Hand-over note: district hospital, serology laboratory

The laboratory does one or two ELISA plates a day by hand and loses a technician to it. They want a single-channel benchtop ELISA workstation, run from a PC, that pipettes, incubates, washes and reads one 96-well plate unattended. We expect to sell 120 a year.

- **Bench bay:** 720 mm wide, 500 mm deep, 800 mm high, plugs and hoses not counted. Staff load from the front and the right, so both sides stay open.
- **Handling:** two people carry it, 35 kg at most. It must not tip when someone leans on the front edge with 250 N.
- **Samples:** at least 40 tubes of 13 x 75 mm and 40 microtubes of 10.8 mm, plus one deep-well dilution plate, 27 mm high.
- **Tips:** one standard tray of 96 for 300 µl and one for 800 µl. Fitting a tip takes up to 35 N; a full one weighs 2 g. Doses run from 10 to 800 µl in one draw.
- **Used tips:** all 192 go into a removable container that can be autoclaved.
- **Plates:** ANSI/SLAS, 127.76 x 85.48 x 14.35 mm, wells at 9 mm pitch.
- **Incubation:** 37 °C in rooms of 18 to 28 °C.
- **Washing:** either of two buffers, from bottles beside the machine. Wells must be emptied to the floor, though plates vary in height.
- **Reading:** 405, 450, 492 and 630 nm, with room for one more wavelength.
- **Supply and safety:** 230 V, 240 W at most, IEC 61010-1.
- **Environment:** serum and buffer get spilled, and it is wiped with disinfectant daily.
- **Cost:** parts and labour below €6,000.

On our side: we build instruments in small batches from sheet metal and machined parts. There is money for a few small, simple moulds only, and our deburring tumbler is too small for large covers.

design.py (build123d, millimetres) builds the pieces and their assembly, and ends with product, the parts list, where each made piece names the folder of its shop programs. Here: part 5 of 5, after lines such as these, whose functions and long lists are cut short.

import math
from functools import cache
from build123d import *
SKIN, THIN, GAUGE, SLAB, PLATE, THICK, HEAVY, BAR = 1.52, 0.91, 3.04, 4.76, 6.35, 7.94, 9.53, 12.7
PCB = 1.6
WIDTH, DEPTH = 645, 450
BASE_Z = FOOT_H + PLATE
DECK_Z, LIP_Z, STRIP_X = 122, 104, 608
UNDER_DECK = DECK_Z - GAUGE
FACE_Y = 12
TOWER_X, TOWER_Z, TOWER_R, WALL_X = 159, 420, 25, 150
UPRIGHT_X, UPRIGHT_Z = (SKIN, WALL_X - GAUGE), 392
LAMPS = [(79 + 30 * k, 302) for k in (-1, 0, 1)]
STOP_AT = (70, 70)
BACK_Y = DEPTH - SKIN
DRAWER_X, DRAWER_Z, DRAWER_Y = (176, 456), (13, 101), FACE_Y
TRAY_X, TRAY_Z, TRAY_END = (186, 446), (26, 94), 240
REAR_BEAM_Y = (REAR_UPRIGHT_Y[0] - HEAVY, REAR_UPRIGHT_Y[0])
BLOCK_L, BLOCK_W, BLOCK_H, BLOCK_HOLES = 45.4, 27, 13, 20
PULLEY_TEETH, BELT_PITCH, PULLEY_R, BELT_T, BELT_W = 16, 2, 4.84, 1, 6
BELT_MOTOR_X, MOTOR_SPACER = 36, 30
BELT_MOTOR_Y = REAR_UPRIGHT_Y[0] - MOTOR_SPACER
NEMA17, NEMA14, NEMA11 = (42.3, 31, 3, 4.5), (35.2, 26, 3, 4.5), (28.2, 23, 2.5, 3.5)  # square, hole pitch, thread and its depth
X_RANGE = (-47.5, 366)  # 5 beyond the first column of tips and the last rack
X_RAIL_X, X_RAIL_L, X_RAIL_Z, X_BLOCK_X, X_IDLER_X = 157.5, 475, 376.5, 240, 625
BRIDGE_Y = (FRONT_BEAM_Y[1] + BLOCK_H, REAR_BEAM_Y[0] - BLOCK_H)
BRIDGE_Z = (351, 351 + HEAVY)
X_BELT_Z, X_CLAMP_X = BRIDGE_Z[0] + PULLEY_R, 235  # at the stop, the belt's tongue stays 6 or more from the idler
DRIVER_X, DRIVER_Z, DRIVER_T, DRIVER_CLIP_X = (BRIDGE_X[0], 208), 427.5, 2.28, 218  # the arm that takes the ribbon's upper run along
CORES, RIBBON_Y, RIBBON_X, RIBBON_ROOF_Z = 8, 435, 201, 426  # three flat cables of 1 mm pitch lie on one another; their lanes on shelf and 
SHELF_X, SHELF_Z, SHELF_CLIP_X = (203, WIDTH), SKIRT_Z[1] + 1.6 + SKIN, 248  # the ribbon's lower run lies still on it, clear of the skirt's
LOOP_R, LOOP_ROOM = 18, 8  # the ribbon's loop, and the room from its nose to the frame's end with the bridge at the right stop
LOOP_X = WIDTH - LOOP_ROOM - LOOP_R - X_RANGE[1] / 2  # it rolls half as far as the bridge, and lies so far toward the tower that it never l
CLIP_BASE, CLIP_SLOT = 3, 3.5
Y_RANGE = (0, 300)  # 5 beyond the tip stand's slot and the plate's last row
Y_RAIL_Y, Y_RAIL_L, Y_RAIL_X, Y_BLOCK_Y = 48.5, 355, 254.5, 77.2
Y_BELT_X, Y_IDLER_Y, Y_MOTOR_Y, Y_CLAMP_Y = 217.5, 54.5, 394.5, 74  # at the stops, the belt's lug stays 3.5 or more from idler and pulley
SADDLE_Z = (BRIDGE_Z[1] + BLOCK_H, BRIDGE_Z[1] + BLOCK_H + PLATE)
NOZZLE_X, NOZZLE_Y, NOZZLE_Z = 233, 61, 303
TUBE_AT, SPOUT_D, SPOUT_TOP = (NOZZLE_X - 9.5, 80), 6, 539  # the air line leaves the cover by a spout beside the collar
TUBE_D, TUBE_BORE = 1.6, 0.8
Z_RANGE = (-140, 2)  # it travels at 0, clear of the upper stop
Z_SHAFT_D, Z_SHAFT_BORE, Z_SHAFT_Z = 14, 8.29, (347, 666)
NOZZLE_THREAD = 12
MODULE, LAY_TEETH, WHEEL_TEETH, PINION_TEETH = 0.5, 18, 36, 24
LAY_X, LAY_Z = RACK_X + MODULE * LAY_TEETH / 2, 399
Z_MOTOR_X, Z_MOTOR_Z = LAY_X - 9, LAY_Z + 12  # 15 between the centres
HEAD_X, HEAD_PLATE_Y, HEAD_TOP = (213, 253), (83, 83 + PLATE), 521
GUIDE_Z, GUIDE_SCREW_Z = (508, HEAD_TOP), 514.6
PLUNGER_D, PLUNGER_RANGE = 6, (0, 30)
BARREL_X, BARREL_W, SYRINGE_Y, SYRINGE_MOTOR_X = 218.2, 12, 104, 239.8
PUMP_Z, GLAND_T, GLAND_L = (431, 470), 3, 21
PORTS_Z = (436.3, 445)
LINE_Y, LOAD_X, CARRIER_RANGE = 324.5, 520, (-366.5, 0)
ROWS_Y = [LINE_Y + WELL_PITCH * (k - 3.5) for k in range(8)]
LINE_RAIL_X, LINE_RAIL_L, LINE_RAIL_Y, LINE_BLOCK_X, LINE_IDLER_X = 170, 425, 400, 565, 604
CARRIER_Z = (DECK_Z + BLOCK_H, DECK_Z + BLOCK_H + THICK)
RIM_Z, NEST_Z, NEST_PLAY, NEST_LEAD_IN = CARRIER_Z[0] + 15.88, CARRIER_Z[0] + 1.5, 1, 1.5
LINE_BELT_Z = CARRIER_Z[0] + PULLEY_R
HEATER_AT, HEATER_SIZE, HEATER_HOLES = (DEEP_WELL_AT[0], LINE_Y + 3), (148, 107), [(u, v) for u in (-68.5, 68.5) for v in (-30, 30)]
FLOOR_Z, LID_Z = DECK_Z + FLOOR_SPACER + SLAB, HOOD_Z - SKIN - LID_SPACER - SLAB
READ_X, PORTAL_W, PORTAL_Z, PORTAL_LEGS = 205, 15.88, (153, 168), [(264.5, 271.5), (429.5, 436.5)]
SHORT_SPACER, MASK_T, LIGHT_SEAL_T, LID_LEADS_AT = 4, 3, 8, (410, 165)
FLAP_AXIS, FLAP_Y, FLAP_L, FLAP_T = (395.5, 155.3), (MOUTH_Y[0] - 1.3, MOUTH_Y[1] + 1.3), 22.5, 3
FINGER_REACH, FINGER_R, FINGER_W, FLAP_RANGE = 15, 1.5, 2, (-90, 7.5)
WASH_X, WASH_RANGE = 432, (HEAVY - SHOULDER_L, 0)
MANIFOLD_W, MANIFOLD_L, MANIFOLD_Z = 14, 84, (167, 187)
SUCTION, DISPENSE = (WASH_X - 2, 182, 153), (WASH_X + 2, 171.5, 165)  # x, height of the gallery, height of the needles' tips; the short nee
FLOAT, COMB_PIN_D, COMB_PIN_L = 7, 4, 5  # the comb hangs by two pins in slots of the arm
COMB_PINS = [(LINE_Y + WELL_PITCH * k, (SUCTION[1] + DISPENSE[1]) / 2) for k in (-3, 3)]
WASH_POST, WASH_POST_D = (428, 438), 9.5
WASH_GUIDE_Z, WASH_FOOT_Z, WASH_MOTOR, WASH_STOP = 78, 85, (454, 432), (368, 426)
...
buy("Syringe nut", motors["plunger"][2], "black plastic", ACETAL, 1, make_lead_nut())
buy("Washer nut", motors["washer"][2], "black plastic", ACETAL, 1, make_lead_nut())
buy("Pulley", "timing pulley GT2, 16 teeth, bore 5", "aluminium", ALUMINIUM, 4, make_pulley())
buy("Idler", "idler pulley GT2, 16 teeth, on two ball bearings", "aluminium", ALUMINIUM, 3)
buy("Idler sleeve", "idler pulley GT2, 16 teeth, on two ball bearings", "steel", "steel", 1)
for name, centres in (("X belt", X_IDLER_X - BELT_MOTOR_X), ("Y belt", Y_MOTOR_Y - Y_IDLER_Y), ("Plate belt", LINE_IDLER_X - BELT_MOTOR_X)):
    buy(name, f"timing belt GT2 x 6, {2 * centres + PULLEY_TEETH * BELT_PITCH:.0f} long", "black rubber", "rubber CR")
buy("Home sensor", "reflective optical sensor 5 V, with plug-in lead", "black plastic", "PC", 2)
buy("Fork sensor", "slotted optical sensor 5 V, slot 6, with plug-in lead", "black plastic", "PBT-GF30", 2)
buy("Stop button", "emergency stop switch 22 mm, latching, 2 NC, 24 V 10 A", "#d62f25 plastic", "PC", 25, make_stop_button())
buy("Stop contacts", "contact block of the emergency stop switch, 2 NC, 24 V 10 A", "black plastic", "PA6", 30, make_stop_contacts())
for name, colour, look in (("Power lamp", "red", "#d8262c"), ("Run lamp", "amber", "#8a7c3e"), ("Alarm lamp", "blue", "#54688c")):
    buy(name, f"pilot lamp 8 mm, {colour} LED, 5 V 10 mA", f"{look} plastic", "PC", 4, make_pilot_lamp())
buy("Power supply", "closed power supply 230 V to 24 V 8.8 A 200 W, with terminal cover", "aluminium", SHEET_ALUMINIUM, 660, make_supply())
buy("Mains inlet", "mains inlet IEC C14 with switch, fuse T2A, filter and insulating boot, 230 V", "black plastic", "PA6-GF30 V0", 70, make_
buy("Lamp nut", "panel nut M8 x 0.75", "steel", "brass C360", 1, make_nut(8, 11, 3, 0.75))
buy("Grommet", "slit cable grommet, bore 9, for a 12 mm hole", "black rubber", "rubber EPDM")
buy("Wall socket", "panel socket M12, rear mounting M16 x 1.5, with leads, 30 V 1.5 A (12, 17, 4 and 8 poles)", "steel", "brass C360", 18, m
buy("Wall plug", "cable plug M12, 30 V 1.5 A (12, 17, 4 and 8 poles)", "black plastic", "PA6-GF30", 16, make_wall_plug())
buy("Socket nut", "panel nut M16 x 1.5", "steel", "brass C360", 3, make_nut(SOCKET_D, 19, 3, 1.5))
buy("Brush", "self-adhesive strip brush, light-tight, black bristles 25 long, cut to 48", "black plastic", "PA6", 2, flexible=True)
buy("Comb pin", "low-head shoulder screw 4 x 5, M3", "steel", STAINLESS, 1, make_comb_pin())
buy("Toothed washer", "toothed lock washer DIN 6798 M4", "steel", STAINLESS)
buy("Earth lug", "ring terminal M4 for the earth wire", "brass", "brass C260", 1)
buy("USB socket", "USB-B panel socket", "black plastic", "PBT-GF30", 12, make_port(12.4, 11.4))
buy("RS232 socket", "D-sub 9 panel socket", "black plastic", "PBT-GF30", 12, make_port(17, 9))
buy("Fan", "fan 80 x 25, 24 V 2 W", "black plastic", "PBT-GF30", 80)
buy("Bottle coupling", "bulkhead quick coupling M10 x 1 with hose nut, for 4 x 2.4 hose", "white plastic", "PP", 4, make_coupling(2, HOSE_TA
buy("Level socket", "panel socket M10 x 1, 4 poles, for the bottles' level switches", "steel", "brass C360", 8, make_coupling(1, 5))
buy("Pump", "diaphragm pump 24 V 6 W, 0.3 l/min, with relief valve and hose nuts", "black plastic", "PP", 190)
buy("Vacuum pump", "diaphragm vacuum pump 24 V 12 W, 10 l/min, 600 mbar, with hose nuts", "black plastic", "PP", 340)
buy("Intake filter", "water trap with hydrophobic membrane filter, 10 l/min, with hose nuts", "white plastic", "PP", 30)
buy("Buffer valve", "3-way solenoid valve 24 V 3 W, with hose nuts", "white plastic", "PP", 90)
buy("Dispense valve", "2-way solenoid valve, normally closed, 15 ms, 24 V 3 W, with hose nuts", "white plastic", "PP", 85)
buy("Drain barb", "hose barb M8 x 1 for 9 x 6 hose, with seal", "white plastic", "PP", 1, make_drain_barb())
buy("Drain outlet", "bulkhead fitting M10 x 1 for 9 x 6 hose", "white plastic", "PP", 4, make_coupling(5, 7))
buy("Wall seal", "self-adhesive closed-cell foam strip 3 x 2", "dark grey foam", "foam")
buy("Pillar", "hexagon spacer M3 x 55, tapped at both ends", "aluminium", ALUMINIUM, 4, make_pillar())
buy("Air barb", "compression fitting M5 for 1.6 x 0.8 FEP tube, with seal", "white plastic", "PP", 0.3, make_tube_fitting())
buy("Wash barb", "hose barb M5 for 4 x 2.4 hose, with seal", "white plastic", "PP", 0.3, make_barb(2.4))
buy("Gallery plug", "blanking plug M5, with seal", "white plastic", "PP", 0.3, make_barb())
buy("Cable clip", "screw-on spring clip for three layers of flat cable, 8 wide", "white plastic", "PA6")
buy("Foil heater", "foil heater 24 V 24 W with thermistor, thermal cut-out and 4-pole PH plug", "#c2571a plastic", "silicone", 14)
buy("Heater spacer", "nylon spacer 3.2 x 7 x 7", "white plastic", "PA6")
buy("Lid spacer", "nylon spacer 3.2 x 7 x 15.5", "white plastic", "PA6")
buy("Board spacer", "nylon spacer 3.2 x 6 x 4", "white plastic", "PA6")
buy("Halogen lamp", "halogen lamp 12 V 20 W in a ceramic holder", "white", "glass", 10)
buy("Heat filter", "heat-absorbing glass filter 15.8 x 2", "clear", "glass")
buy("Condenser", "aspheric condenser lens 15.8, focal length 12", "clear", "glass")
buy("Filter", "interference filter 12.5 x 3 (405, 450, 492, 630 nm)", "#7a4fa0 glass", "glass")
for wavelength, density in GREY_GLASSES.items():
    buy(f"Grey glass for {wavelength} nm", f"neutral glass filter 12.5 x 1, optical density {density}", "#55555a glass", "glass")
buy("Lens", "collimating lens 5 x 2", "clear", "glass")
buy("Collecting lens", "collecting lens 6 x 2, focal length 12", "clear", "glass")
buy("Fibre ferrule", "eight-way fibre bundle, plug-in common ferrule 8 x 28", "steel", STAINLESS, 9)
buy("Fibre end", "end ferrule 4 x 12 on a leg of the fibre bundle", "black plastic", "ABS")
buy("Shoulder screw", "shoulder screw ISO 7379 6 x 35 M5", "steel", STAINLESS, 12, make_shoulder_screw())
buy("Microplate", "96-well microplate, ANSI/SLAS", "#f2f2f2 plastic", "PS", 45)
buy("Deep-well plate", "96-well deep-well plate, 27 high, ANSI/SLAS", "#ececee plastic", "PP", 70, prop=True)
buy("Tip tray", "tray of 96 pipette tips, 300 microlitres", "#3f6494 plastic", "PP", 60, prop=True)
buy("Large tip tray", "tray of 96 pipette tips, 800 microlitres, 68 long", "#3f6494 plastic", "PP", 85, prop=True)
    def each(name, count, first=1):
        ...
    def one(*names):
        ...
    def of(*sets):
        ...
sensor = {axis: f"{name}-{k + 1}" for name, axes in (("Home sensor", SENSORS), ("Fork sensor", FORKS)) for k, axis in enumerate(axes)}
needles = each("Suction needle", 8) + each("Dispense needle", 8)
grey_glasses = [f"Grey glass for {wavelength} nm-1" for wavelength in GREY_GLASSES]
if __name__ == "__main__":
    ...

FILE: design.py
    bodies = {
        "frame": ["Base plate-1"],
        "bridge": one("Bridge", "X block-1", "X block-2", "Front bracket", "Rear bracket", "Ribbon driver", "Cable clip-2", "Cable clip-3", "Belt clamp-1", "Y rail", "Y motor", "Y belt", "Idler sleeve-2", "Idler nut-2", "Buffer-5", "Buffer-6", sensor["y"])
        + each("Small dowel", 4) + of(*CLIP_SCREWS[1:3], *X_BLOCK_SCREWS, DRIVER_SCREWS, *BRIDGE_SCREWS, X_CLAMP_SCREWS, Y_MOTOR_SCREWS, Y_RAIL_SCREWS, Y_IDLER_SCREW, SENSOR_SCREWS["y"]),
        "head": one("Saddle", "Y block", "Belt clamp-2", "Gear block", "Z key", "Head plate", "Top guide", "Lower bush", "Collar bush", "Z motor", "Nozzle guard", "Cable clip-4", "Syringe body", "Syringe mount", "Plunger seal", "Gland", "Syringe motor", "Head board", "Head cover", sensor["z"], sensor["plunger"])
        + each("Bearing outer ring", 2) + each("Air barb", 2) + each("Board spacer", 2) + each("Small dowel", 4, 5)
        + of(SADDLE_SCREWS, GUARD_SCREWS, CLIP_SCREWS[3], MOUNT_SCREWS, Y_CLAMP_SCREWS, HEAD_SCREWS, GEAR_BLOCK_SCREWS, Z_MOTOR_SCREWS, KEY_SCREWS, GUIDE_SCREWS, PUMP_BODY_SCREWS, SYRINGE_MOTOR_SCREWS, GLAND_SCREWS, HEAD_BOARD_SCREWS, *COVER_SCREWS, SENSOR_SCREWS["z"], SENSOR_SCREWS["plunger"]),
        "nozzle": one("Z shaft", "Nozzle", "Nozzle liner", "Air barb-3", "Hose grommet"),
        "plunger": one("Plunger yoke", "Plunger", "Syringe nut"),
        "carrier": one("Plate carrier", "Plate block", "Tapped belt clamp", "Vane pin", "Microplate") + each("Plate spring", 2) + of(CARRIER_SCREWS, LINE_CLAMP_SCREWS, SPRING_SCREWS),
        "washer": one("Washer post", "Washer yoke", "Washer nut", "Washer arm") + each("Small dowel", 3, 9) + of(WASH_YOKE_SCREW, ARM_SCREWS),
        "comb": one("Manifold") + needles + each("Wash barb", 2) + each("Gallery plug", 2) + each("Comb pin", 2),
        "flap": one("Flap"),
        "filter wheel": one("Filter rotor", "Filter wheel") + each("Filter", 4) + grey_glasses + of(FILTER_SCREW),
        "drawer": one("Waste tray", "Waste tub", "Drawer front", "Window") + each("Magnet", 2) + of(DRAWER_SCREWS),
        "lay shaft": one("Lay shaft", "Z wheel") + each("Bearing inner ring", 2) + of(WHEEL_SCREW),
        "z rotor": one("Z rotor", "Z pinion") + of(PINION_SCREW),
        "plunger rotor": one("Syringe screw"),
        "washer rotor": one("Washer screw"),
    }
    belt_axes = {"x": ("frame", "X belt-1", "Belt clamp-1"), "y": ("bridge", "Y belt-1", "Belt clamp-2"), "carrier": ("frame", "Plate belt-1", "Tapped belt clamp-1")}
    for k, axis in enumerate(belt_axes):
        bodies[f"{axis} rotor"] = one(motors[axis][1], f"Pulley-{k + 1}") + of(PULLEY_SCREWS[k])
        bodies[f"{axis} idler"] = [f"Idler-{k + 1}"]

    def join(copies, to, how):
        return [[copy, to, how] for copy in copies]

    joins = [
        *join(each("Guide stud", len(STUDS)), "Deck-1", "stake"), *join(each("Standoff", len(STANDOFFS)), "Tower wall-1", "press"), *join(each("Clinch stud", 3) + ["Clinch nut-1"], "Front panel-1", "press"), ["Fascia-1", "Front panel-1", "glue"],
        *join(each("Dowel", 2), "Front beam-1", "press"), *join(each("Dowel", 2, 3), "Rear upright-1", "press"),
        ["Lower bush-1", "Gear block-1", "press"], *join(each("Bearing outer ring", 2), "Gear block-1", "glue"), *join(each("Bearing inner ring", 2), "Lay shaft-1", "press"),
        *[[f"Small dowel-{k + 1}", f"{name}-1", "press"] for k, name in enumerate(2 * ["Front bracket"] + 2 * ["Rear bracket"] + 2 * ["Gear block"] + 2 * ["Top guide"] + 2 * ["Washer post"] + ["Washer yoke"])],
        ["Collar bush-1", "Top guide-1", "press"], ["Earth stud-1", "Back panel-1", "press"], ["Earth stud-2", "Tower shell-1", "press"], ["Earth stud-3", "Tower wall-1", "press"],
        ["Vane pin-1", "Plate carrier-1", "press"], ["Nozzle liner-1", "Nozzle-1", "glue"], ["Post collar-1", "Deck-1", "glue"], ["Wall seal-1", "Base plate-1", "glue"], ["Light seal-1", "Reader hood-1", "glue"],
        *join(needles, "Manifold-1", "glue"), *join(each("Lens", 8) + each("Fibre end", 8), "Fibre block-1", "glue"), *join(each("Collecting lens", 8), "Reader portal-1", "glue"), *join(each("Filter", 4) + grey_glasses, "Filter wheel-1", "glue"),
        *join(["Window-1"] + each("Magnet", 2), "Drawer front-1", "glue"), *[[f"Foil heater-{k}", f"Heater plate-{k}", "glue"] for k in (1, 2)], *join(one("Insulation", "Front liner", "Rear liner"), "Incubator hood-1", "glue"),
        *join(each("Flap pin", 2) + ["Brush-1"], "Mouth frame-1", "glue"), ["Waste tub-1", "Waste tray-1", "rests"],
        *join(each("Rack", 8), "Deck-1", "rests"), *join(one("Large tip tray", "Tip tray"), "Tip stand-1", "rests"),
        *[[f"Tube holder-{k + 1}", f"Rack-{k // 2 + 1}", "rests"] for k in range(8)], *[[f"Vial insert-{k + 1}", f"Rack-{k + 5}", "rests"] for k in range(4)],
        ["Microplate-1", "Plate carrier-1", "rests"], ["Deep-well plate-1", "Incubator hood-1", "rests"],
    ]

    # ============================================================ motion
    def joint(name, kind, on, moves, at, axis, span=None, **more):
        return {"name": name, "type": kind, "on": on, "moves": moves, "at": tuple(at), "axis": tuple(axis), **({"range": span} if span else {}), **more}

    joints = [
        joint("x", "slide", "frame", "bridge", (X_BLOCK_X, REAR_BEAM_Y[0], X_RAIL_Z), RIGHT, X_RANGE),
        joint("y", "slide", "bridge", "head", (Y_RAIL_X, Y_BLOCK_Y, SADDLE_Z[0]), BACK, Y_RANGE),
        joint("z", "slide", "head", "nozzle", (NOZZLE_X, NOZZLE_Y, LAY_Z), UP, Z_RANGE),
        joint("plunger", "slide", "head", "plunger", (BARREL_X, SYRINGE_Y, PUMP_Z[1]), UP, PLUNGER_RANGE),
        joint("carrier", "slide", "frame", "carrier", (LINE_BLOCK_X, LINE_RAIL_Y, CARRIER_Z[0]), RIGHT, CARRIER_RANGE),
        joint("washer", "slide", "frame", "washer", (*WASH_POST, UNDER_DECK), UP, WASH_RANGE),
        joint("comb", "slide", "washer", "comb", (ARM_X[1], LINE_Y, COMB_PINS[0][1]), UP, (0, FLOAT), holds_by="load"),
        joint("flap", "hinge", "frame", "flap", (FLAP_AXIS[0], mid(FLAP_Y), FLAP_AXIS[1]), FORE, FLAP_RANGE),
        joint("filter", "hinge", "frame", "filter wheel", FILTER_PLACE.position, BACK),
        joint("drawer", "slide", "frame", "drawer", (mid(TRAY_X), RUNNER_Y, TRAY_Z[0]), FORE, (0, TRAY_END - DRAWER_Y), comes_out=True),
        joint("lay shaft", "hinge", "head", "lay shaft", (LAY_X, NOZZLE_Y, LAY_Z), BACK),
        joint("z rotor", "hinge", "head", "z rotor", z_motor.position, BACK),
        joint("plunger rotor", "hinge", "head", "plunger rotor", syringe_motor.position, UP),
        joint("washer rotor", "hinge", "frame", "washer rotor", washer_motor.position, UP),
    ]
    couples = [
        {"follows": "lay shaft", "drive": "z", "ratio": 360 / (math.pi * MODULE * LAY_TEETH), "between": one("Lay shaft", "Z shaft")},
        {"follows": "z rotor", "drive": "lay shaft", "ratio": -WHEEL_TEETH / PINION_TEETH, "between": one("Z pinion", "Z wheel")},
        {"follows": "plunger rotor", "drive": "plunger", "ratio": -360 / 1, "between": one("Syringe screw", "Syringe nut"), "unit": True},
        {"follows": "washer rotor", "drive": "washer", "ratio": -360 / 2, "between": one("Washer screw", "Washer nut"), "unit": True},
    ]
    for k, (axis, (on, belt, clamp)) in enumerate(belt_axes.items()):  # 32 mm a turn
        way = DOWN if axis == "y" else FORE
        joints += [joint(f"{axis} rotor", "hinge", on, f"{axis} rotor", PULLEYS[k].position, way), joint(f"{axis} idler", "hinge", on, f"{axis} idler", idlers[k].position, way)]
        couples += [
            {"follows": f"{axis} rotor", "drive": axis, "ratio": 360 / (PULLEY_TEETH * BELT_PITCH), "between": [f"Pulley-{k + 1}", clamp], "belt": belt},
            {"follows": f"{axis} idler", "drive": f"{axis} rotor", "between": [f"Idler-{k + 1}", f"Pulley-{k + 1}"], "belt": belt},
        ]
    stops = [{"joint": name, "at": at, "between": one(*pair)} for name, at, pair in [
        ("x", X_RANGE[0], ("Bridge", "Buffer-2")), ("x", X_RANGE[1], ("Bridge", "Buffer-4")),
        ("y", Y_RANGE[0], ("Saddle", "Buffer-5")), ("y", Y_RANGE[1], ("Saddle", "Buffer-6")),
        ("carrier", CARRIER_RANGE[0], ("Plate carrier", "Buffer-7")), ("carrier", CARRIER_RANGE[1], ("Plate carrier", "Buffer-8")),
        ("z", Z_RANGE[0], ("Z shaft", "Z key")), ("z", Z_RANGE[1], ("Z shaft", "Z key")),
        ("plunger", PLUNGER_RANGE[0], ("Plunger yoke", GLAND_SCREWS.copies[0])), ("plunger", PLUNGER_RANGE[1], ("Plunger yoke", GUIDE_SCREWS.copies[0])),
        ("washer", WASH_RANGE[0], ("Washer yoke", "Shoulder screw")), ("washer", WASH_RANGE[1], ("Washer yoke", "Washer guide")),
        ("comb", 0, ("Comb pin", "Washer arm")), ("comb", FLOAT, ("Comb pin", "Washer arm")), ("flap", FLAP_RANGE[0], ("Flap", "Mouth frame")), ("flap", FLAP_RANGE[1], ("Flap", "Mouth frame")),
    ]]
    followers = [{"joint": "flap", "between": one("Flap", "Plate carrier"), "toward": -1}]
    bends = [["Brush-1", copy] for copy in one("Plate carrier", "Plate block", "Tapped belt clamp", "Vane pin") + of(CARRIER_SCREWS, LINE_CLAMP_SCREWS)]
    # Running and holding torque over the pitch radius (belts 5.09 mm; Z 4.5 mm after 1.5 : 1), or through the lead screws (1 mm at 25% efficiency, 2 mm at 35%)
    ratings = {"x": (55, 80, 400), "y": (33, 50, 400), "z": (52, 69, 150), "plunger": (55, 90, 18), "carrier": (35, 50, 120), "washer": (35, 60, 25), "filter": (0.04, 0.06, 180)}
    drives = [{"joint": axis, "by": one(*motors[axis][:2]), "rated": rated, "peak": peak, "speed": speed} for axis, (rated, peak, speed) in ratings.items()]

    # ============================================================ cables and hoses
    # 230 V 1.3 A: inlet (switch, fuse in the live core, filter) to the supply; earth from the inlet to the lugs on back panel and base plate, and on to the supply, the tower shell and the tower wall.
    # 24 V 8.8 A: supply to the controller's terminal, through its 8 A fuse; it feeds the fan and the 5 V converter.
    # 24 V switched, 7 A: the same rail behind the stop button's two NC contacts in series; it feeds the seven drivers, two heaters (1 A each), pumps, valves and the 12 V converter.
    # 12 V 2 A: converter U2, for the halogen lamp. 5 V 1 A: converter U1, for processor, ports, pilot lamps, sensors, head board and reader board.
    # Motors: drivers A1 to A7 (DRV8825, 2.2 A peak) in the order of AXES, each by its "motor" lead and with its own enable line; Z and plunger carry current only while they move. No brakes, no encoders.
    # Ribbon: three flat cables of 8 cores. The lowest on the bridge (Y motor 4, Y home 3, one spare) ends there; the other two (Z motor 4, plunger motor 4; "head" 8) end in one plug on the head board.
    # The "head" cable has a copper screen all round, grounded by its drain core at both plugs, and ground cores beside data and clock. It is a bus of its own, apart from the reader's; the three home lines in the ribbon end on 10 nF.
    # From shelf to driver the three lie in one white jacket between two cambered stainless bands 8 x 0.1. The lower run lies still; the upper carries itself over 235 at most, and sags under 2.
    # Wall sockets, each with its own number of poles: "deck" (floor heater and its thermistor, washer motor and home: 11 cores), "base" (pumps, valves, levels: 12), "reader" (4) and "lid" (heater and thermistor: 4).
    # Controller plugs (JST): VH for the supply, and at double pitch for the stop button; XH for motors (4 pins), home sensors (3) and 24 V loads (2); XA for the lamp (2), RS232 (3) and USB (4); PH for thermistors (2), fan (3), reader (4) and levels (5).
    # No controller plug has to pass a hole: the sensors' leads and the floor heater's end in small plugs, which pass the holes of the slit grommets.
    # Home sensors: each by its "home" lead to an input of the processor; Z and plunger by way of the head board, like the pressure sensor.
    # Lamp, heater, lid heater, feed pump, vacuum pump, valve and dispense valve: switches Q1 to Q7. Thermistors, level switches, USB, RS232 and reader: leads of these names.
    # Each other lead has several cores and is drawn as one (in the head, one to each coil); its small plugs, and the ties and hose clips along its way and in the head, are left off
    def run(d, finish, *stations):
        """A cable through points; a body's name holds for the points after it."""
        body, way = "frame", []
        for station in stations:
            if isinstance(station, str):
                body = station
            else:
                way.append((body, Vector(station)))
        legs = [(b[1] - a[1]).normalized() for a, b in zip(way, way[1:])]
        spans = [(b[1] - a[1]).length for a, b in zip(way, way[1:])]
        headings = [legs[0], *((p * m + q * n).normalized() for p, q, m, n in zip(legs, legs[1:], spans, spans[1:])), legs[-1]]
        return {"d": d, "finish": finish, "through": [[body, tuple(round(v, 1) for v in p), tuple(round(v, 2) for v in h)] for (body, p), h in zip(way, headings)]}

    def twin(d, finishes, apart, *stations):
        """Two cores side by side."""
        return [run(d, finish, *[s if isinstance(s, str) else Vector(s) + Vector(apart) * half for s in stations]) for half, finish in zip((-0.5, 0.5), finishes)]

    def plug(name, lane=116):
        at = (CONTROLLER_PLACE * Location((*PLUGS[name], PCB + 6))).position
        return [at, Vector(lane + 6, at.Y, at.Z)]

    def pole(socket, k, z):
        """On the axis of a wall socket, or beside it for the kth of several leads."""
        return (wall_sockets[socket] * Rot(0, 0, 72 * k) * Pos(2.7 * (socket != "reader"), 0, z)).position

    def via(socket, k, d, name, *stations):
        """A lead from the controller to a wall socket, and the lead from its plug on."""
        y, z = WALL_SOCKETS[socket]
        down = [(108 - 3 * k, 250, 145), (108 - 3 * k, 264, 118)] + [(112 - 3 * k, y - 25, z + 6)] * (y > 300) if z < DECK_Z else [(116 - 3 * k, 290, z), (114 - 3 * k, y - 18, z)]
        return [run(d, LEAD, *plug(name), *down, pole(socket, k, -22), pole(socket, k, -12)), run(d, LEAD, pole(socket, k, 44), pole(socket, k, 52), *stations)]

    LAYERS = {"inner band": -1.65, "y": -1.1, "motors": -0.1, "screen": 0.5, "signals": 1.1, "outer band": 1.65}  # from the ribbon's middle

    # The flat cables are drawn as round cores side by side, screen and bands as one strand each, and all turn in their plane where they are folded
    def loop(up, y):
        """From the shelf's clip along the shelf, round the loop and back to the driver's clip. The loop stays on the shelf over the whole of X."""
        rise = CLIP_BASE + CLIP_SLOT / 2
        low, held = SHELF_Z + CLIP_SLOT / 2, DRIVER_Z + DRIVER_T + rise
        turn = [(LOOP_X + (LOOP_R + up) * math.sin(k * math.pi / 4), y, low + LOOP_R - (LOOP_R + up) * math.cos(k * math.pi / 4)) for k in range(5)]
        return [*[(x, y, SHELF_Z + rise - up) for x in about(SHELF_CLIP_X, 16)], *[(x, y, low - up) for x in (300, 330, LOOP_X - 30, LOOP_X - 8)], *turn, "bridge", *[(DRIVER_CLIP_X + u, y, held + up) for u in (16, 8, -7)]]

    def ribbon(name, layer, core):
        """Up the tower, under the bracket, round the loop, and down the driver on to the bridge."""
        up, out = LAYERS[layer], core - (CORES - 1) / 2
        y, x, high, face = RIBBON_Y + out, RIBBON_X - out, RIBBON_ROOF_Z - SKIN - CLIP_BASE - CLIP_SLOT / 2, BRIDGE_Y[1] - CLIP_SLOT / 2 - 0.2
        knee = BRIDGE_Y[1] + 2 * DRIVER_T
        over = [(x, knee - (knee - face + up) * math.sin(k * math.pi / 4), DRIVER_Z - DRIVER_T + (knee - face + up) * math.cos(k * math.pi / 4)) for k in range(3)]
        return [*[p + FORE * (core % 4 - 1.5) for p in plug(name)], (114 - out, 300, 345 - up), (114 - out, 400, 398 - up), (128, y, 406 - up), *[(u, y, high - up) for u in (160, 180, 200)], (220, y, 410 - up), *loop(up, y),
                (x, 428, DRIVER_Z + 6 + up), *over, *[(x, face - up, z) for z in (DRIVER_Z - 10, 400, 371)], (x, 407, BRIDGE_Z[1] + 2.5 + up)]

    def to_head(name, layer, core):
        """On along the bridge, round its loop, through the saddle's clip and up to the head board."""
        up, out, rise = LAYERS[layer] - LAYERS["screen"], core - (CORES - 1) / 2, CLIP_BASE + CLIP_SLOT / 2
        x, low, high, pin = RIBBON_X - out, BRIDGE_Z[1] + rise + up, SADDLE_Z[1] + rise - up, on_head_board("controller") + Vector(1.7 * up, 0, 2 * out)
        return [*ribbon(name, layer, core), *[(x, y, low) for y in (385, 330, 300, 120, 74)], (x, 74 - (high - low) / 2, (high + low) / 2), "head", (x, 74, high), (x, 86, high), (x, 96.5, high),
                (208.5, 104 + out, high), (214.5 + up, 104 + out, high + 6), (214.5 + up, 104 + out, 416), (214.5 + up, 94, 426 + out), (214.5 + up, 72, 426 + out), (213.5 + up, 58 + out, 440), (213.5 + up, 58 + out, pin.Z - 16), (215.5 + up, 62, pin.Z - 3), pin]

    LEAD, RIBBON, HOSE, PAIR = "black rubber", "white plastic", "clear", ("red plastic", "black plastic")
    terminal = lambda k: [(SUPPLY_AT[0] + 9.5 * (k - 4), SUPPLY_AT[1] + 120, BASE_Z + 24), (SUPPLY_AT[0] + 9.5 * (k - 4), SUPPLY_AT[1] + 103, BASE_Z + 20)]
    tail = lambda axis: (lambda at, up, look: [Vector(at) + up * 3 - look * 9, Vector(at) + up * 3 - look * 4])(*(SENSORS | FORKS)[axis])
    on_head_board = lambda name, rise=5: (HEAD_BOARD_PLACE * Location((*HEAD_PLUGS[name], PCB + rise))).position
    to_head_board = lambda name, k: [(251.3, 100, 497 + 2 * k), (250, 86, 501 + 2 * k), (250, 76, 501 + 2 * k), (250, 63 - 3 * k, 492 + k), on_head_board(name) + Vector(0, -10 - 2 * k, 6), on_head_board(name)]
    inlet_y, lug = BACK_Y - 40, (EARTH_AT[0] + 14, EARTH_AT[1], BASE_Z + 3)
    port = lambda k, u: (PUMPS[k][0] + u, PUMPS[k][1] + 45, BASE_Z + 30)
    valve_port = lambda k, u, v: (VALVES[k][0] + u, VALVES[k][1] + v, BASE_Z + 13)
    intake_port = lambda u: (INTAKE_AT[0] + u, INTAKE_AT[1], BASE_Z + 13)
    coupling = lambda k: [(COUPLINGS[k][0], DEPTH - 22, COUPLINGS[k][1]), (COUPLINGS[k][0], DEPTH - 32, COUPLINGS[k][1])]

    wash_hose = lambda k, x, z: ["comb", (x, LINE_Y + MANIFOLD_L / 2 + 9, z), (x + 2, 395, z), "washer", (460, 422 + 6 * k, HOSE_ARCH_Z), "frame", *[(HOSE_AT[0], about(HOSE_AT[1], 4.4)[k], z) for z in (146, 126, 112)]]
    cables = [
        run(2.5, "brown plastic", (INLET_AT[0] + 7, inlet_y, 60), (119, 380, 58), (116, 300, 48), *terminal(8)),
        run(2.5, "blue plastic", (INLET_AT[0] - 7, inlet_y, 60), (105, 380, 58), (106, 300, 48), *terminal(7)),
        run(2.5, "green plastic", (INLET_AT[0], inlet_y, 52), (114, 398, 50), (140, 395, 40), (146, 395, 28), lug),
        run(2.5, "green plastic", (INLET_AT[0], inlet_y, 52), (108, 398, 56), (92, 402, 70), (82, 430, 70), (73, 444, 69), (72, BACK_Y - 3, 78)),
        run(2.5, "green plastic", lug, (146, 403, 27), (110, 418, 27), (40, 408, 26), (8, 397, 30), (4, 395, 46)),
        run(2.5, "green plastic", lug, (143, 398, 25), (143.5, 408, 33), (UPRIGHT_X[1] - 3, EARTH_STUDS[2][0][1], EARTH_STUDS[2][0][2] - 14)),
        run(2.5, "green plastic", lug, (146, 390, 26), (135, 340, 34), (97, 295, 42), *terminal(6)),
        run(3, "red plastic", *plug("supply"), (90, 245, 140), (55, 270, 70), *terminal(1)),
        run(3, "black plastic", *[p + FORE * 5 for p in plug("supply")], (96, 243, 140), (72, 270, 70), *terminal(4)),
        run(5, LEAD, *plug("stop"), (100, 150, 270), (80, 80, 330), (70, 70, 355), (*STOP_AT, TOWER_Z - SKIN - 45)),
        *[core for k, (x, z) in enumerate(LAMPS) for core in twin(1.5, PAIR, (0, 0, 2.5), *[p + UP * 5 * (k - 1) for p in plug("lamps")], (x + 4, 60, 285 + 5 * k), (x, 44, z), (x, FACE_Y - GAUGE + 22, z))],
        run(4, LEAD, *plug("x motor"), (80, 300, 300), (BELT_MOTOR_X, 368, 312), (BELT_MOTOR_X, BELT_MOTOR_Y - 35.5, X_BELT_Z - 26)),
        run(4, LEAD, *plug("carrier motor"), (70, 300, 240), (BELT_MOTOR_X, 375, 190), (BELT_MOTOR_X, BELT_MOTOR_Y - 29.5, LINE_BELT_Z + 26)),
        run(3, LEAD, *plug("filter motor"), (70, 150, 220), (50, 285, 110), (WHEEL_AT[0], CHEEKS_Y[0] - 28, WHEEL_AT[1] + 14)),
        run(2, LEAD, *plug("filter home"), (66, 220, 160), (52, 300, 96), *tail("filter")),
        run(3, LEAD, *plug("lamp"), (78, 250, 130), (76, 380, 100), (74, 422, 80), (72, 420, 62), (LAMP_PLACE * Location((0, 0, LAMP_STACK[3] + 16))).position),
        *twin(1.5, PAIR, (0, -2.5, 2.5), *plug("fan"), (110, 300, 195), (112, 405, 215), (112, BACK_Y - 25, 218)),
        run(4, LEAD, *plug("usb"), (70, 280, 170), (20, 340, 105), (30, 405, 90), (USB_AT[0], BACK_Y - 24, USB_AT[1])),
        run(4, LEAD, *plug("serial"), (60, 280, 180), (14, 335, 90), (28, 405, 54), (SERIAL_AT[0], BACK_Y - 24, SERIAL_AT[1])),
        run(1.5, LEAD, *plug("x home"), (112, 52, 300), *[(x, *HOME_GROMMET[1:]) for x in (133, 147)], (153, 42, 341), (152.5, 33, 348), tail("x")[1]),
        run(2, LEAD, *plug("carrier home"), (100, 240, 135), (110, 300, 114), (125, 410, 118), (143, 421.5, 127), (150, 421.5, 127), tail("carrier")[1]),
        *via("reader", 0, 3, "reader", (210, 383, 180), (205, 368, 182), (180, 364, 181), (168, 362, 172), (174, 361, 160), (READER_BOARD_PLACE * Location((*READER_PLUG, PCB + 5))).position),
        *[lead for k, (name, v) in enumerate((("lid heater", 1.1), ("lid thermistor", -1.1))) for lead in via(
            "lid", 2 * k, 2, name, (216, LID_LEADS_AT[0] + 2 + v, 173), *[(x, LID_LEADS_AT[0] + v, LID_LEADS_AT[1]) for x in (232, 244)], (255 + 2 * v, 398, 161), (256 + 2 * v, 383, LID_Z + SLAB + 2.5), (268 + 4 * v, HEATER_AT[1] + 33, LID_Z + SLAB + 1.2))],
        *[lead for k, (name, d, u) in enumerate((("heater", 3, -2), ("thermistor", 2, 2))) for lead in via(
            "deck", k, d, name, (240, 277 + 3 * k, 100), (296, 300 + 5 * k, 97), (HEATER_AT[0] + u, HEATER_AT[1], 112), (HEATER_AT[0] + u, HEATER_AT[1], FLOOR_Z - SLAB - 0.8))],
        *via("deck", 2, 3, "washer motor", (420, 290, 96), (455, 320, 104), (WASH_MOTOR[0], 395, 108), (WASH_MOTOR[0], WASH_MOTOR[1] - 14, 110)),
        *via("deck", 3, 2, "washer home", (370, 300, 98), (400, 370, 108), (426, 406, 108), *tail("washer")),
        *via("base", 0, 3, "feed pump", (300, 368, 92), (400, 300, 84), (484, 281, 68), (504, 262, 56), (PUMPS[0][0], 266, 44), (PUMPS[0][0], PUMPS[0][1] - 50, BASE_Z + 22)),
        *via("base", 1, 3, "vacuum pump", (300, 372, 95), (400, 305, 88), (500, 285, 80), (560, 248, 66), (PUMPS[1][0], 250, 47), (PUMPS[1][0], PUMPS[1][1] - 64, BASE_Z + 24)),
        *[lead for k, (name, (x, y)) in enumerate(zip(("valve", "dispense valve"), VALVES)) for lead in via("base", 2 + k, 3, name, (440, 366 + 4 * k, 94), (x - 12, y - 12, 90), (x, y, BASE_Z + 52))],
        *via("base", 4, 3, "levels", (450, 374, 97), (550, 384, 94), (560, 408, 81), (LEVEL_AT[0], DEPTH - 30, LEVEL_AT[1] + 2), (LEVEL_AT[0], DEPTH - 22, LEVEL_AT[1])),
        *[run(1, RIBBON, *ribbon("y home", "y", k), (208, 403 + 0.5 * k, BRIDGE_Z[1] + 1), (226, 403 + 0.5 * k, BRIDGE_Z[1] + 1), *[p + RIGHT * (k - 1.5) for p in tail("y")]) for k in range(4)],
        *[run(1, RIBBON, *ribbon("y motor", "y", k), (204.5 - k, 372, 363), (204.5 - k, 366, 359), (204.5 - k, 364, 342), (207 - k, 358, 327), (223 - k, 360, 321.5), (223 - k, Y_MOTOR_Y - 26, BRIDGE_Z[0] - 29.5)) for k in range(4, CORES)],
        *[run(1, RIBBON, *to_head(name, "motors", 4 * k + j)) for k, name in enumerate(("z motor", "plunger motor")) for j in range(4)],
        *[run(1, RIBBON, *to_head("head", "signals", k)) for k in range(CORES)],
        run(0.2, "copper", *to_head("head", "screen", (CORES - 1) / 2)),
        *[run(0.1, "stainless steel", *loop(LAYERS[band], RIBBON_Y)) for band in ("inner band", "outer band")],
        *twin(1.2, PAIR, (1.3, 0, 0), "head", (246, 122, Z_MOTOR_Z + NEMA14[0] / 2), (250, 122.5, 445), (251.3, 121, 478), *to_head_board("z motor", 2)),
        *twin(1.2, PAIR, (1.3, 0, 0), "head", (242, SYRINGE_Y + NEMA11[0] / 2, 436), (246, 122, 446), (249, 121, 474), *to_head_board("plunger motor", 1)),
        run(1.5, LEAD, "head", tail("plunger")[1], (243, 123.5, 458), (251, 124.5, 462), (252.5, 121, 478), *to_head_board("plunger home", 0)),
        run(1.5, LEAD, "head", on_head_board("z home"), (246, 64, 486), (243, 68, 498), (242, 76, 504), (NOZZLE_X + SENSOR_W / 2, 80, GUIDE_Z[0] - 3)),
        # Air: syringe to nozzle, through the Z shaft, and syringe to the pressure sensor, whose 3 mm port takes a silicone sleeve. All of it holds 0.6 ml
        run(TUBE_D, HOSE, "head", (BARREL_X, HEAD_PLATE_Y[1] - 9, PORTS_Z[0]), (BARREL_X + 1, 62, PORTS_Z[0] + 1), (220, 51, 452), (219, 52, 490), (218, 64, 508), (219.5, 69, 521), (222.5, 77.5, 525.5), (*TUBE_AT, 531), (*TUBE_AT, SPOUT_TOP + 2), (NOZZLE_X - 5, TUBE_AT[1], 565),
            "nozzle", (NOZZLE_X, 81, 667), (NOZZLE_X, 71, 678.5), (NOZZLE_X, NOZZLE_Y, 667), (NOZZLE_X, NOZZLE_Y, 500), (NOZZLE_X, NOZZLE_Y, Z_SHAFT_Z[0] + NOZZLE_THREAD + 9)),
        run(TUBE_D, HOSE, "head", (BARREL_X, HEAD_PLATE_Y[1] - 9, PORTS_Z[1]), (BARREL_X, 64, PORTS_Z[1]), (BARREL_X, 55.5, 453.5), on_head_board("pressure", 14), on_head_board("pressure", 9)),
        run(4, HOSE, "head", on_head_board("pressure", 14), on_head_board("pressure", 6)),
        # Buffer: two bottles, buffer valve, feed pump, dispense valve, gallery: the valve meters a column's 2.4 ml in 0.48 s, and shuts the line.
        # Waste: suction gallery, evacuated bottle, and from its lid through the intake filter to the vacuum pump, which blows off under the deck; eight open needles still hold 25 mbar.
        # The trough drains by its own hose. The bottles stand outside and are left off
        *[run(4, HOSE, *coupling(k), (x - 14, 428, 44), (x, 430, BASE_Z + 14), valve_port(0, x - VALVES[0][0], 20)) for k, x in enumerate(about(VALVES[0][0], 14))],
        run(4, HOSE, valve_port(0, 0, -20), (555, 372, 35), (542, 384, 44), (530, 388, 50), port(0, 8)),
        run(4, HOSE, port(0, -8), (512, 395, 49), (509, 418, 41), (497, 429, 35), (485, 422, 33.5), valve_port(1, 0, 20)),
        run(4, HOSE, *wash_hose(0, *DISPENSE[:2]), (474, 420, 92), (470, 385, 80), (474, 356, 62), (481, 352, 42), (484, 362, 34), valve_port(1, 0, -20)),
        run(4, HOSE, *wash_hose(1, *SUCTION[:2]), (488, 432, 97), (504, 410, 96), (523, 406, 98), *coupling(2)[::-1]),
        run(4, HOSE, port(1, -8), (577, 384, 49), (574.5, 396, 41), (576, 402.5, 34.5), intake_port(-20)),
        run(4, HOSE, intake_port(20), (632, 404, 38), (636, 404, 56), (629, 404, 86), (603, 404, 98), (575, 406, 98), (563, 416, 98), coupling(3)[0]),
        run(9, HOSE, (WASH_X, LINE_Y, DECK_Z - 13), (WASH_X - 2, LINE_Y + 1, 92), (412, 338, 68), (372, 358, 57), (348, 392, 52), (DRAIN_OUTLET_AT[0], DEPTH - 21, DRAIN_OUTLET_AT[1])),
        # Light: the bundle's sheath from the ferrule through the wall, and its eight legs to the lenses under the plate
        run(7, "black plastic", (FIBRE_PLACE * Pos(0, 0, FERRULE_Z[1])).position, (80, 288, 61), (99, FIBRE_GROMMET[1], 63), *[(x, *FIBRE_GROMMET[1:]) for x in (135, 160)]),
        *[run(2.2, "black plastic", (160, *FIBRE_GROMMET[1:]), (178, 284 + 0.5 * k, 66), (198, (290 + y) / 2, 76), (READ_X, y, 98), (READ_X, y, 108), (READ_X, y, DECK_Z - 6)) for k, y in enumerate(ROWS_Y)],
    ]

    # ============================================================ order of assembly
    def put(copies, way=None, travel=40):
        return {"put": one(*copies) if copies[0][0] != "@" else copies, **({"from": tuple(way), "travel": travel} if way else {})}

    def along(copies, *moves):
        return {"put": copies, "path": [tuple(move) for move in moves]}

    def drive_in(*sets, via=()):
        return [along(s.copies, -s.way * (s.length + 2), *via) if via else put(s.copies, -s.way, s.length + 2) for s in sets]

    def screw_down(rail, runner, middle, way):
        """The block is pushed aside for the screws that it covers."""
        covered = [copy for copy, p in zip(rail.copies, rail.points) if abs(p.dot(way) - middle) < BLOCK_L / 2 + 3]
        return [put([copy for copy in rail.copies if copy not in covered], -rail.way, 12), {**put(covered, -rail.way, 20), "aside": {runner: tuple(way * 60)}}]

    def unit(name, steps, way, travel):
        return [{"group": name, "steps": steps}, put([f"@{name}"], way, travel)]

    def belt_drive(axis, k, way, travel):
        return unit(f"{axis} drive", [put(motors[axis][:2]), put([f"Pulley-{k + 1}"], Plane(PULLEYS[k]).z_dir, 20), *drive_in(PULLEY_SCREWS[k])], way, travel)

    def idler(k, screw, way):
        return [put([f"Idler-{k}", f"Idler sleeve-{k}"], way, 15), *drive_in(screw), put([f"Idler nut-{k}" if k < 3 else "Tensioner nut"], -way, 8)]

    def home(axis):
        return [put([sensor[axis]], (SENSORS | FORKS)[axis][1], 10), *drive_in(SENSOR_SCREWS[axis])]

    def x_rail(k, way):
        return [put([f"X rail-{k + 1}", f"X block-{k + 1}"], way, 20), *screw_down(X_RAIL_SCREWS[k], f"X block-{k + 1}", X_BLOCK_X, RIGHT)]

    def clip(k):
        return [put([f"Cable clip-{k + 1}"], -CLIP_SCREWS[k].way, 5), *drive_in(CLIP_SCREWS[k])]

    def bracket_steps(k, name):
        return [put([name]), put(each("Small dowel", 2, 2 * k + 1), DOWN, 8), put([f"Buffer-{k + 5}"], -BEAM_FACES[k][0], 8)]

    def heater(k, way):
        return unit(f"heater {k}", [put([f"Heater plate-{k}"]), put([f"Foil heater-{k}"], -way, 5)], way, 15 if k == 1 else 50)

    def earth(k):
        way = EARTH_STUDS[k][1]
        return [put([f"Earth stud-{k + 1}"], -way, 12), *[put([copy], way, 10) for copy in (f"Toothed washer-{k + 2}", f"Earth lug-{k + 2}", f"Earth nut-{k + 1}")]]

    def laid(belt):
        return {"put": one(belt), "in_place": "wound"}

    order = [
        put(["Base plate"]), put(each("Foot", 4), DOWN, 5), *drive_in(FOOT_SCREWS),
        put(["Front upright", "Rear upright"], UP), put(each("Deck post", 6) + each("Corner post", 2), UP), *drive_in(*UPRIGHT_SCREWS, POST_SCREWS, *CORNER_SCREWS),
        put(each("Drawer runner", 2) + ["Pump", "Vacuum pump", "Intake filter", "Buffer valve", "Dispense valve", "Power supply", "Toothed washer", "Wall seal"], UP), put(["Earth lug"] + each("Pillar", 6), UP), put(each("Toothed washer", 4, len(earths) + 1), DOWN, 5),
        *drive_in(RUNNER_SCREWS, PUMP_SCREWS, VALVE_SCREWS, INTAKE_SCREWS, SUPPLY_SCREWS, EARTH_SCREW), put(each("Drawer runner", 2, 3), UP, 10), *drive_in(HOLD_DOWN_SCREWS),
        *unit("filter changer", [
            put(["Optics cheek-1"]), put(["Filter motor", "Filter rotor"], FORE, 25), *drive_in(FILTER_MOTOR_SCREWS), put(["Fibre socket"], FORE, 10),
            *unit("wheel", [put(["Filter wheel"]), put(grey_glasses, BACK, 5), put(each("Filter", 4), BACK, 5)], BACK, 15), *drive_in(FILTER_SCREW)], UP, 90),
        *unit("lamp", [put(["Optics cheek-2"]), put(["Lamp house"], BACK, 10), *[put([name], BACK, 45) for name in ("Heat filter", "Condenser", "Lamp sleeve", "Halogen lamp")], *drive_in(LAMP_SCREW)], UP, 90),
        *drive_in(*CHEEK_SCREWS), *home("filter"),
        put(each("Motor spacer", 8), FORE, 5), *belt_drive("x", 0, FORE, 25), *belt_drive("carrier", 2, FORE, 25), *drive_in(*BELT_MOTOR_SCREWS),
        *unit("wall", [put(["Tower wall"]), put(each("Standoff", len(STANDOFFS)), RIGHT, 12), put(each("Grommet", len(WALL_GROMMETS)) + each("Buffer", 2), RIGHT, 8), *earth(2),
                       put(["Controller", "Tunnel end"] + each("Wall socket", 4), LEFT, 12), put(each("Socket nut", 4), RIGHT, 10), *drive_in(CONTROLLER_SCREWS, TUNNEL_SCREWS)], UP, 400), *drive_in(*WALL_SCREWS),
        *unit("front beam", [put(["Front beam"]), *x_rail(0, BACK), *home("x")], FORE, 20), put(each("Dowel", 2), BACK, 20),
        *unit("rear beam", [put(["Rear beam"]), *x_rail(1, FORE), *idler(1, IDLER_SCREWS[0], FORE)], UP, 90), put(each("Dowel", 2, 3), FORE, 20), *drive_in(*LAP_SCREWS),
        put(["End bar"], UP, 50), *drive_in(*END_BAR_SCREWS), put(each("Buffer", 2, 3), LEFT, 8), put(["Skirt"], RIGHT, 510), *drive_in(*SKIRT_SCREWS),
        put(["Ribbon shelf"], BACK, 15), *drive_in(SHELF_SCREWS), *clip(4),
        *unit("front bracket", bracket_steps(0, "Front bracket"), UP, 45), *unit("rear bracket", [*bracket_steps(1, "Rear bracket"), put(["Ribbon driver"], BACK, 10), *drive_in(DRIVER_SCREWS), *clip(1)], UP, 45),
        *[put(s.copies, -s.way, 15) for s in X_BLOCK_SCREWS],
        *unit("bridge", [
            put(["Bridge"]), put(["Y rail", "Y block"], UP, 20), *screw_down(Y_RAIL_SCREWS, "Y block-1", Y_BLOCK_Y, BACK), *belt_drive("y", 1, DOWN, 25), *drive_in(Y_MOTOR_SCREWS),
            *idler(2, Y_IDLER_SCREW, UP), laid("Y belt"), put(["Saddle"], UP, 20), *drive_in(SADDLE_SCREWS), put(["Belt clamp-2"], LEFT, 10), *drive_in(Y_CLAMP_SCREWS), *home("y"), *clip(2), *clip(3)], DOWN, 50),
        *drive_in(*BRIDGE_SCREWS, via=[DOWN * 40, RIGHT * 480]), laid("X belt"), put(["Belt clamp-1"], DOWN, 10), *drive_in(X_CLAMP_SCREWS),
        put(each("Panel spacer", 3), FORE, 5), *unit("front", [put(["Front panel"]), put(each("Clinch stud", 3), FORE, 32), put(["Clinch nut"], BACK, 5), put(["Fascia"], FORE, 5)], FORE, 32),
        *drive_in(SILL_SCREWS), put(each("Panel nut", 3), BACK, 6),
        put(["Power lamp", "Run lamp", "Alarm lamp"], FORE, 25), along(each("Lamp nut", 3), BACK * 40, LEFT * 130), put(["Button support"], UP, 10), *drive_in(SUPPORT_SCREWS),

        {"group": "plate line", "steps": [
            put(["Deck"]), put(each("Guide stud", len(STUDS)) + each("Grommet", 2, len(WALL_GROMMETS) + 1) + ["Post collar"], UP, 10), put(["Deck rail"], DOWN, 10), *drive_in(DECK_RAIL_SCREWS),
            put(["Plate rail", "Plate block"], UP, 20), *screw_down(LINE_RAIL_SCREWS, "Plate block-1", -LINE_BLOCK_X, LEFT), *home("carrier"),
            put(["Tensioner"], UP, 10), *drive_in(TENSIONER_SCREWS), *idler(3, IDLER_SCREWS[1], FORE),
            *unit("stop", [put(["Stop block"]), put(["Buffer-8"], LEFT, 8)], UP, 10), *drive_in(STOP_BLOCK_SCREW),
            put(["Fibre block", "Priming trough"] + each("Heater spacer", 4), UP, 15), put(each("Lens", 8), UP, 5), *drive_in(FIBRE_SCREWS, TROUGH_SCREWS), put(each("Fibre end", 8) + ["Drain barb"], DOWN, 12),
            *heater(1, UP), *drive_in(HEATER_SCREWS),
            *unit("carrier", [put(["Plate carrier"]), put(each("Plate spring", 2), UP, 16), *drive_in(SPRING_SCREWS), put(["Vane pin"], DOWN, 8)], UP, 15), *drive_in(CARRIER_SCREWS),
            *unit("mouth", [put(["Mouth frame"]), put(["Flap"], RIGHT, 15), put(["Flap pin-1"], FORE, 14), put(["Flap pin-2"], BACK, 13), put(["Brush"], DOWN, 32)], UP, 55), *drive_in(MOUTH_SCREWS),
            *unit("portal", [put(["Reader portal"]), put(each("Collecting lens", 8), DOWN, 5)], UP, 50), *drive_in(PORTAL_SCREWS), put(["Diode mask"], UP, 5), put(["Reader board"], UP, 20), *drive_in(READER_BOARD_SCREWS),
            *unit("washer lift", [
                put(["Washer guide"]), put(["Washer motor", "Washer screw", "Washer nut"], UP, 60), *drive_in(WASH_MOTOR_SCREWS), *home("washer"),
                *unit("yoke", [put(["Washer yoke"]), put(["Small dowel-11"], UP, 10)], DOWN, 50), put(["Shoulder screw"], DOWN, 20)], DOWN, 10), *drive_in(WASH_GUIDE_SCREWS),
            *unit("post", [put(["Washer post"]), put(each("Small dowel", 2, 9), LEFT, 10)], UP, 62), *drive_in(WASH_YOKE_SCREW), put(["Washer arm"], LEFT, 10), *drive_in(ARM_SCREWS),
            *unit("wash head", [put(["Manifold"]), put(needles, DOWN, 15), put(each("Gallery plug", 2), FORE, 6), put(each("Wash barb", 2), BACK, 6)], UP, 40), put(each("Comb pin", 2), LEFT, 13)]},
        put(["Wall plug-2"], RIGHT, 10), along(["@plate line"], UP * 30, RIGHT * 10, UP * 65, RIGHT * 510), *drive_in(DECK_SCREWS, via=[UP * 80, RIGHT * 500]), *drive_in(STRIP_SCREWS, *LIP_SCREWS),
        put(["Buffer-7"], RIGHT, 8), laid("Plate belt"), put(["Tapped belt clamp"], BACK, 15), *drive_in(LINE_CLAMP_SCREWS, via=[UP * 20, RIGHT * 120]),
        put(["Fibre ferrule"], FORE, 20), *drive_in(FERRULE_SCREW),  # the bundle hangs from the deck; its ferrule passes the wall's grommet and is plugged in last
        *unit("head", [
            put(["Gear block"]), put(["Lower bush"], DOWN, 15), put(each("Small dowel", 2, 5), BACK, 8),
            *unit("z shaft", [put(["Z shaft"]), *unit("nozzle", [put(["Nozzle"]), put(["Nozzle liner"], UP, 58), put(["Air barb-3"], UP, 6)], DOWN, 25), put(["Hose grommet"], UP, 15)], UP, 120),
            # Each bearing is pressed by its inner ring alone; the outer rings slide into retaining compound
            *unit("lay shaft", [put(["Lay shaft"]), put(["Bearing outer ring-2", "Bearing inner ring-2"], BACK, 20)], BACK, 36), put(["Bearing outer ring-1", "Bearing inner ring-1"], FORE, 10), put(["Z wheel"], BACK, 15), *drive_in(WHEEL_SCREW),
            *unit("backbone", [
                put(["Head plate"]), *unit("z drive", [put(["Z motor", "Z rotor"]), put(["Z pinion"], FORE, 15), *drive_in(PINION_SCREW)], BACK, 16), *drive_in(Z_MOTOR_SCREWS),
                *unit("barrel", [put(["Syringe body"]), put(each("Air barb", 2), FORE, 6), put(["Plunger seal"], UP, 5), put(["Gland"], UP, 5), *drive_in(GLAND_SCREWS), put(["Plunger"], UP, 42)], BACK, 15), *drive_in(PUMP_BODY_SCREWS),
                *unit("syringe drive", [put(["Syringe mount"]), put(["Syringe motor", "Syringe screw", "Syringe nut"], DOWN, 60), *drive_in(SYRINGE_MOTOR_SCREWS), *home("plunger")], BACK, 15), *drive_in(MOUNT_SCREWS),
                put(["Plunger yoke"], UP, 48), put(each("Board spacer", 2), FORE, 5), put(["Head board"], FORE, 10), *drive_in(HEAD_BOARD_SCREWS)], BACK, 20),
            *drive_in(GEAR_BLOCK_SCREWS), put(["Z key"], LEFT, 12), *drive_in(KEY_SCREWS), *unit("top guide", [put(["Top guide"]), put(["Collar bush"], UP, 15), *home("z")], UP, 170), put(each("Small dowel", 2, 7), BACK, 15), *drive_in(GUIDE_SCREWS)], UP, 90),
        *drive_in(HEAD_SCREWS, via=[BACK * 40, UP * 150]), put(["Head cover"], UP, 280), *drive_in(*COVER_SCREWS), put(["Nozzle guard"], DOWN, 75), put(GUARD_SCREWS.copies, DOWN, 35),
        *unit("back", [
            put(["Back panel"]), *earth(0), put(["Mains inlet", "USB socket", "RS232 socket", "Fan"], FORE, 10), *drive_in(INLET_SCREWS, PORT_SCREWS, FAN_SCREWS), put(each("Fan nut", 4), FORE, 10),
            put(each("Bottle coupling", len(COUPLINGS)) + ["Level socket", "Drain outlet"], BACK, 25), put(each("Bulkhead nut", len(bulkheads)), FORE, 25)], BACK, 50), *drive_in(BACK_SCREWS, BACK_FOOT_SCREWS, BACK_CORNER_SCREWS),
        *unit("shell", [put(["Tower shell"]), *earth(1), put(["Stop button"], UP, 15), put(["Stop contacts"], DOWN, 15)], UP, 410), *drive_in(*SHELL_SCREWS),
        *unit("ribbon bracket", [put(["Ribbon bracket"]), *clip(0)], BACK, 25), *drive_in(RIBBON_SCREWS), put(["End panel"], RIGHT, 10), *drive_in(*END_SCREWS),
        *unit("incubator hood", [put(["Incubator hood"]), put(["Insulation", "Front liner", "Rear liner"] + each("Lid spacer", 4), DOWN, 60), put(["Plate nest"], UP, 5), *heater(2, DOWN), *drive_in(LID_SCREWS)], UP, 60),
        along(["Wall plug-1"], RIGHT * 100, DOWN * 40, FORE * 300), put(each("Wall plug", 2, 3), RIGHT, 10),  # the deck's plug is reached through the drawer's opening, reader's and lid's under the reader hood
        *unit("reader hood", [put(["Reader hood"]), put(["Light seal"], DOWN, 75)], UP, 75), put(["Rail cover"], UP, 70), *drive_in(HOOD_SCREWS, READER_HOOD_SCREWS, RAIL_COVER_SCREWS),
        *unit("drawer", [put(["Drawer front"]), put(["Window"] + each("Magnet", 2), BACK, 5), put(["Waste tray"], BACK, 15), *drive_in(DRAWER_SCREWS), put(["Waste tub"], UP, 70)], FORE, 240),
        put(["Tip stand"], UP, 40), *drive_in(STAND_SCREWS), put(each("Rack", 8), FORE, 260), put(each("Tube holder", 8) + each("Vial insert", 4) + ["Large tip tray", "Tip tray", "Microplate", "Deep-well plate"], UP, 70),
    ]

    tip, vial, column, dose = (STAND_MID + 4.5, TIP_TRAYS_Y[0] - 4.5), (RACKS_X[4], RACK_Y + TUBE_PITCH / 2), LOAD_X - 49.5, 3.5
    over = lambda at: {"x": at[0] - NOZZLE_X, "y": at[1] - NOZZLE_Y}
    doses = [step for k, y in enumerate(ROWS_Y) for step in [(over((column, y)), 0.08), ({"plunger": dose * (7 - k)}, 0.2)]][1:]
    show = [{"move": move, "seconds": seconds} for move, seconds in [
        (over(tip), 0.3), ({"z": -118}, 0.4), ({"z": 0}, 0.3), (over(vial), 0.4), ({"z": -82}, 0.3), ({"plunger": 8 * dose}, 0.5), ({"z": 0}, 0.3),
        (over((column, ROWS_Y[0])), 0.4), ({"z": -88}, 0.3), *doses, ({"z": 0}, 0.3), ({**over((KEYHOLE_X[0], KEYHOLE_Y)), "carrier": WASH_X - column}, 0.6),
        ({"z": -127.5, "washer": -13}, 0.5), ({**over((KEYHOLE_X[1], KEYHOLE_Y)), "washer": 0}, 0.3), ({"z": 0, "carrier": READ_X - LOAD_X - 49.5, "filter": 120}, 1),
    ]]

    barb, needle = (lambda x, z, tip: [x, LINE_Y + MANIFOLD_L / 2 + 8, z]), (lambda x, z, tip: [x, ROWS_Y[0], tip + 1])
    product = {
        "name": "Single-channel ELISA pipetting workstation",
        "yearly": 120,
        "pieces": pieces,
        "bodies": bodies,
        "joins": joins,
        "joints": joints,
        "stops": stops,
        "couples": couples,
        "followers": followers,
        "bends": bends,
        "drives": drives,
        "tools": [{"on": "Nozzle-1", "at": (NOZZLE_X, NOZZLE_Y, NOZZLE_Z), "payload_kg": 0.002}, {"on": "Plate carrier-1", "at": (LOAD_X, LINE_Y, NEST_Z), "payload_kg": 0.08}],
        "cables": cables,
        "order": order,
        "show": show,
        "spec": {
            "grams": 30000,
            "size": [WIDTH, DEPTH, None], "volts": 230, "watts": 240, "hot": {"Foil heater-1": 70, "Foil heater-2": 70}, "loads": [{"on": "Nozzle-1", "newtons": 35, "way": [0, 0, 1]}],
            "flows": [
                {"of": "air", "bar": 0.3, "in": [NOZZLE_X, NOZZLE_Y, Z_SHAFT_Z[0] + NOZZLE_THREAD + 8], "out": [NOZZLE_X, NOZZLE_Y, NOZZLE_Z + 1], "bore": 0.7},
                {"of": "water", "bar": 0.5, "in": barb(*DISPENSE), "out": needle(*DISPENSE), "open": {"comb": 0}, "bore": 0.7},
                {"of": "water", "bar": 0.5, "in": needle(*SUCTION), "out": barb(*SUCTION), "open": {"comb": 0}, "bore": 0.7},
                {"of": "water", "bar": 0.01, "in": [WASH_X, LINE_Y, TROUGH_FLOOR_Z + 1], "out": [WASH_X, LINE_Y, DECK_Z - 12], "bore": 4.5},
            ],
        },
    }
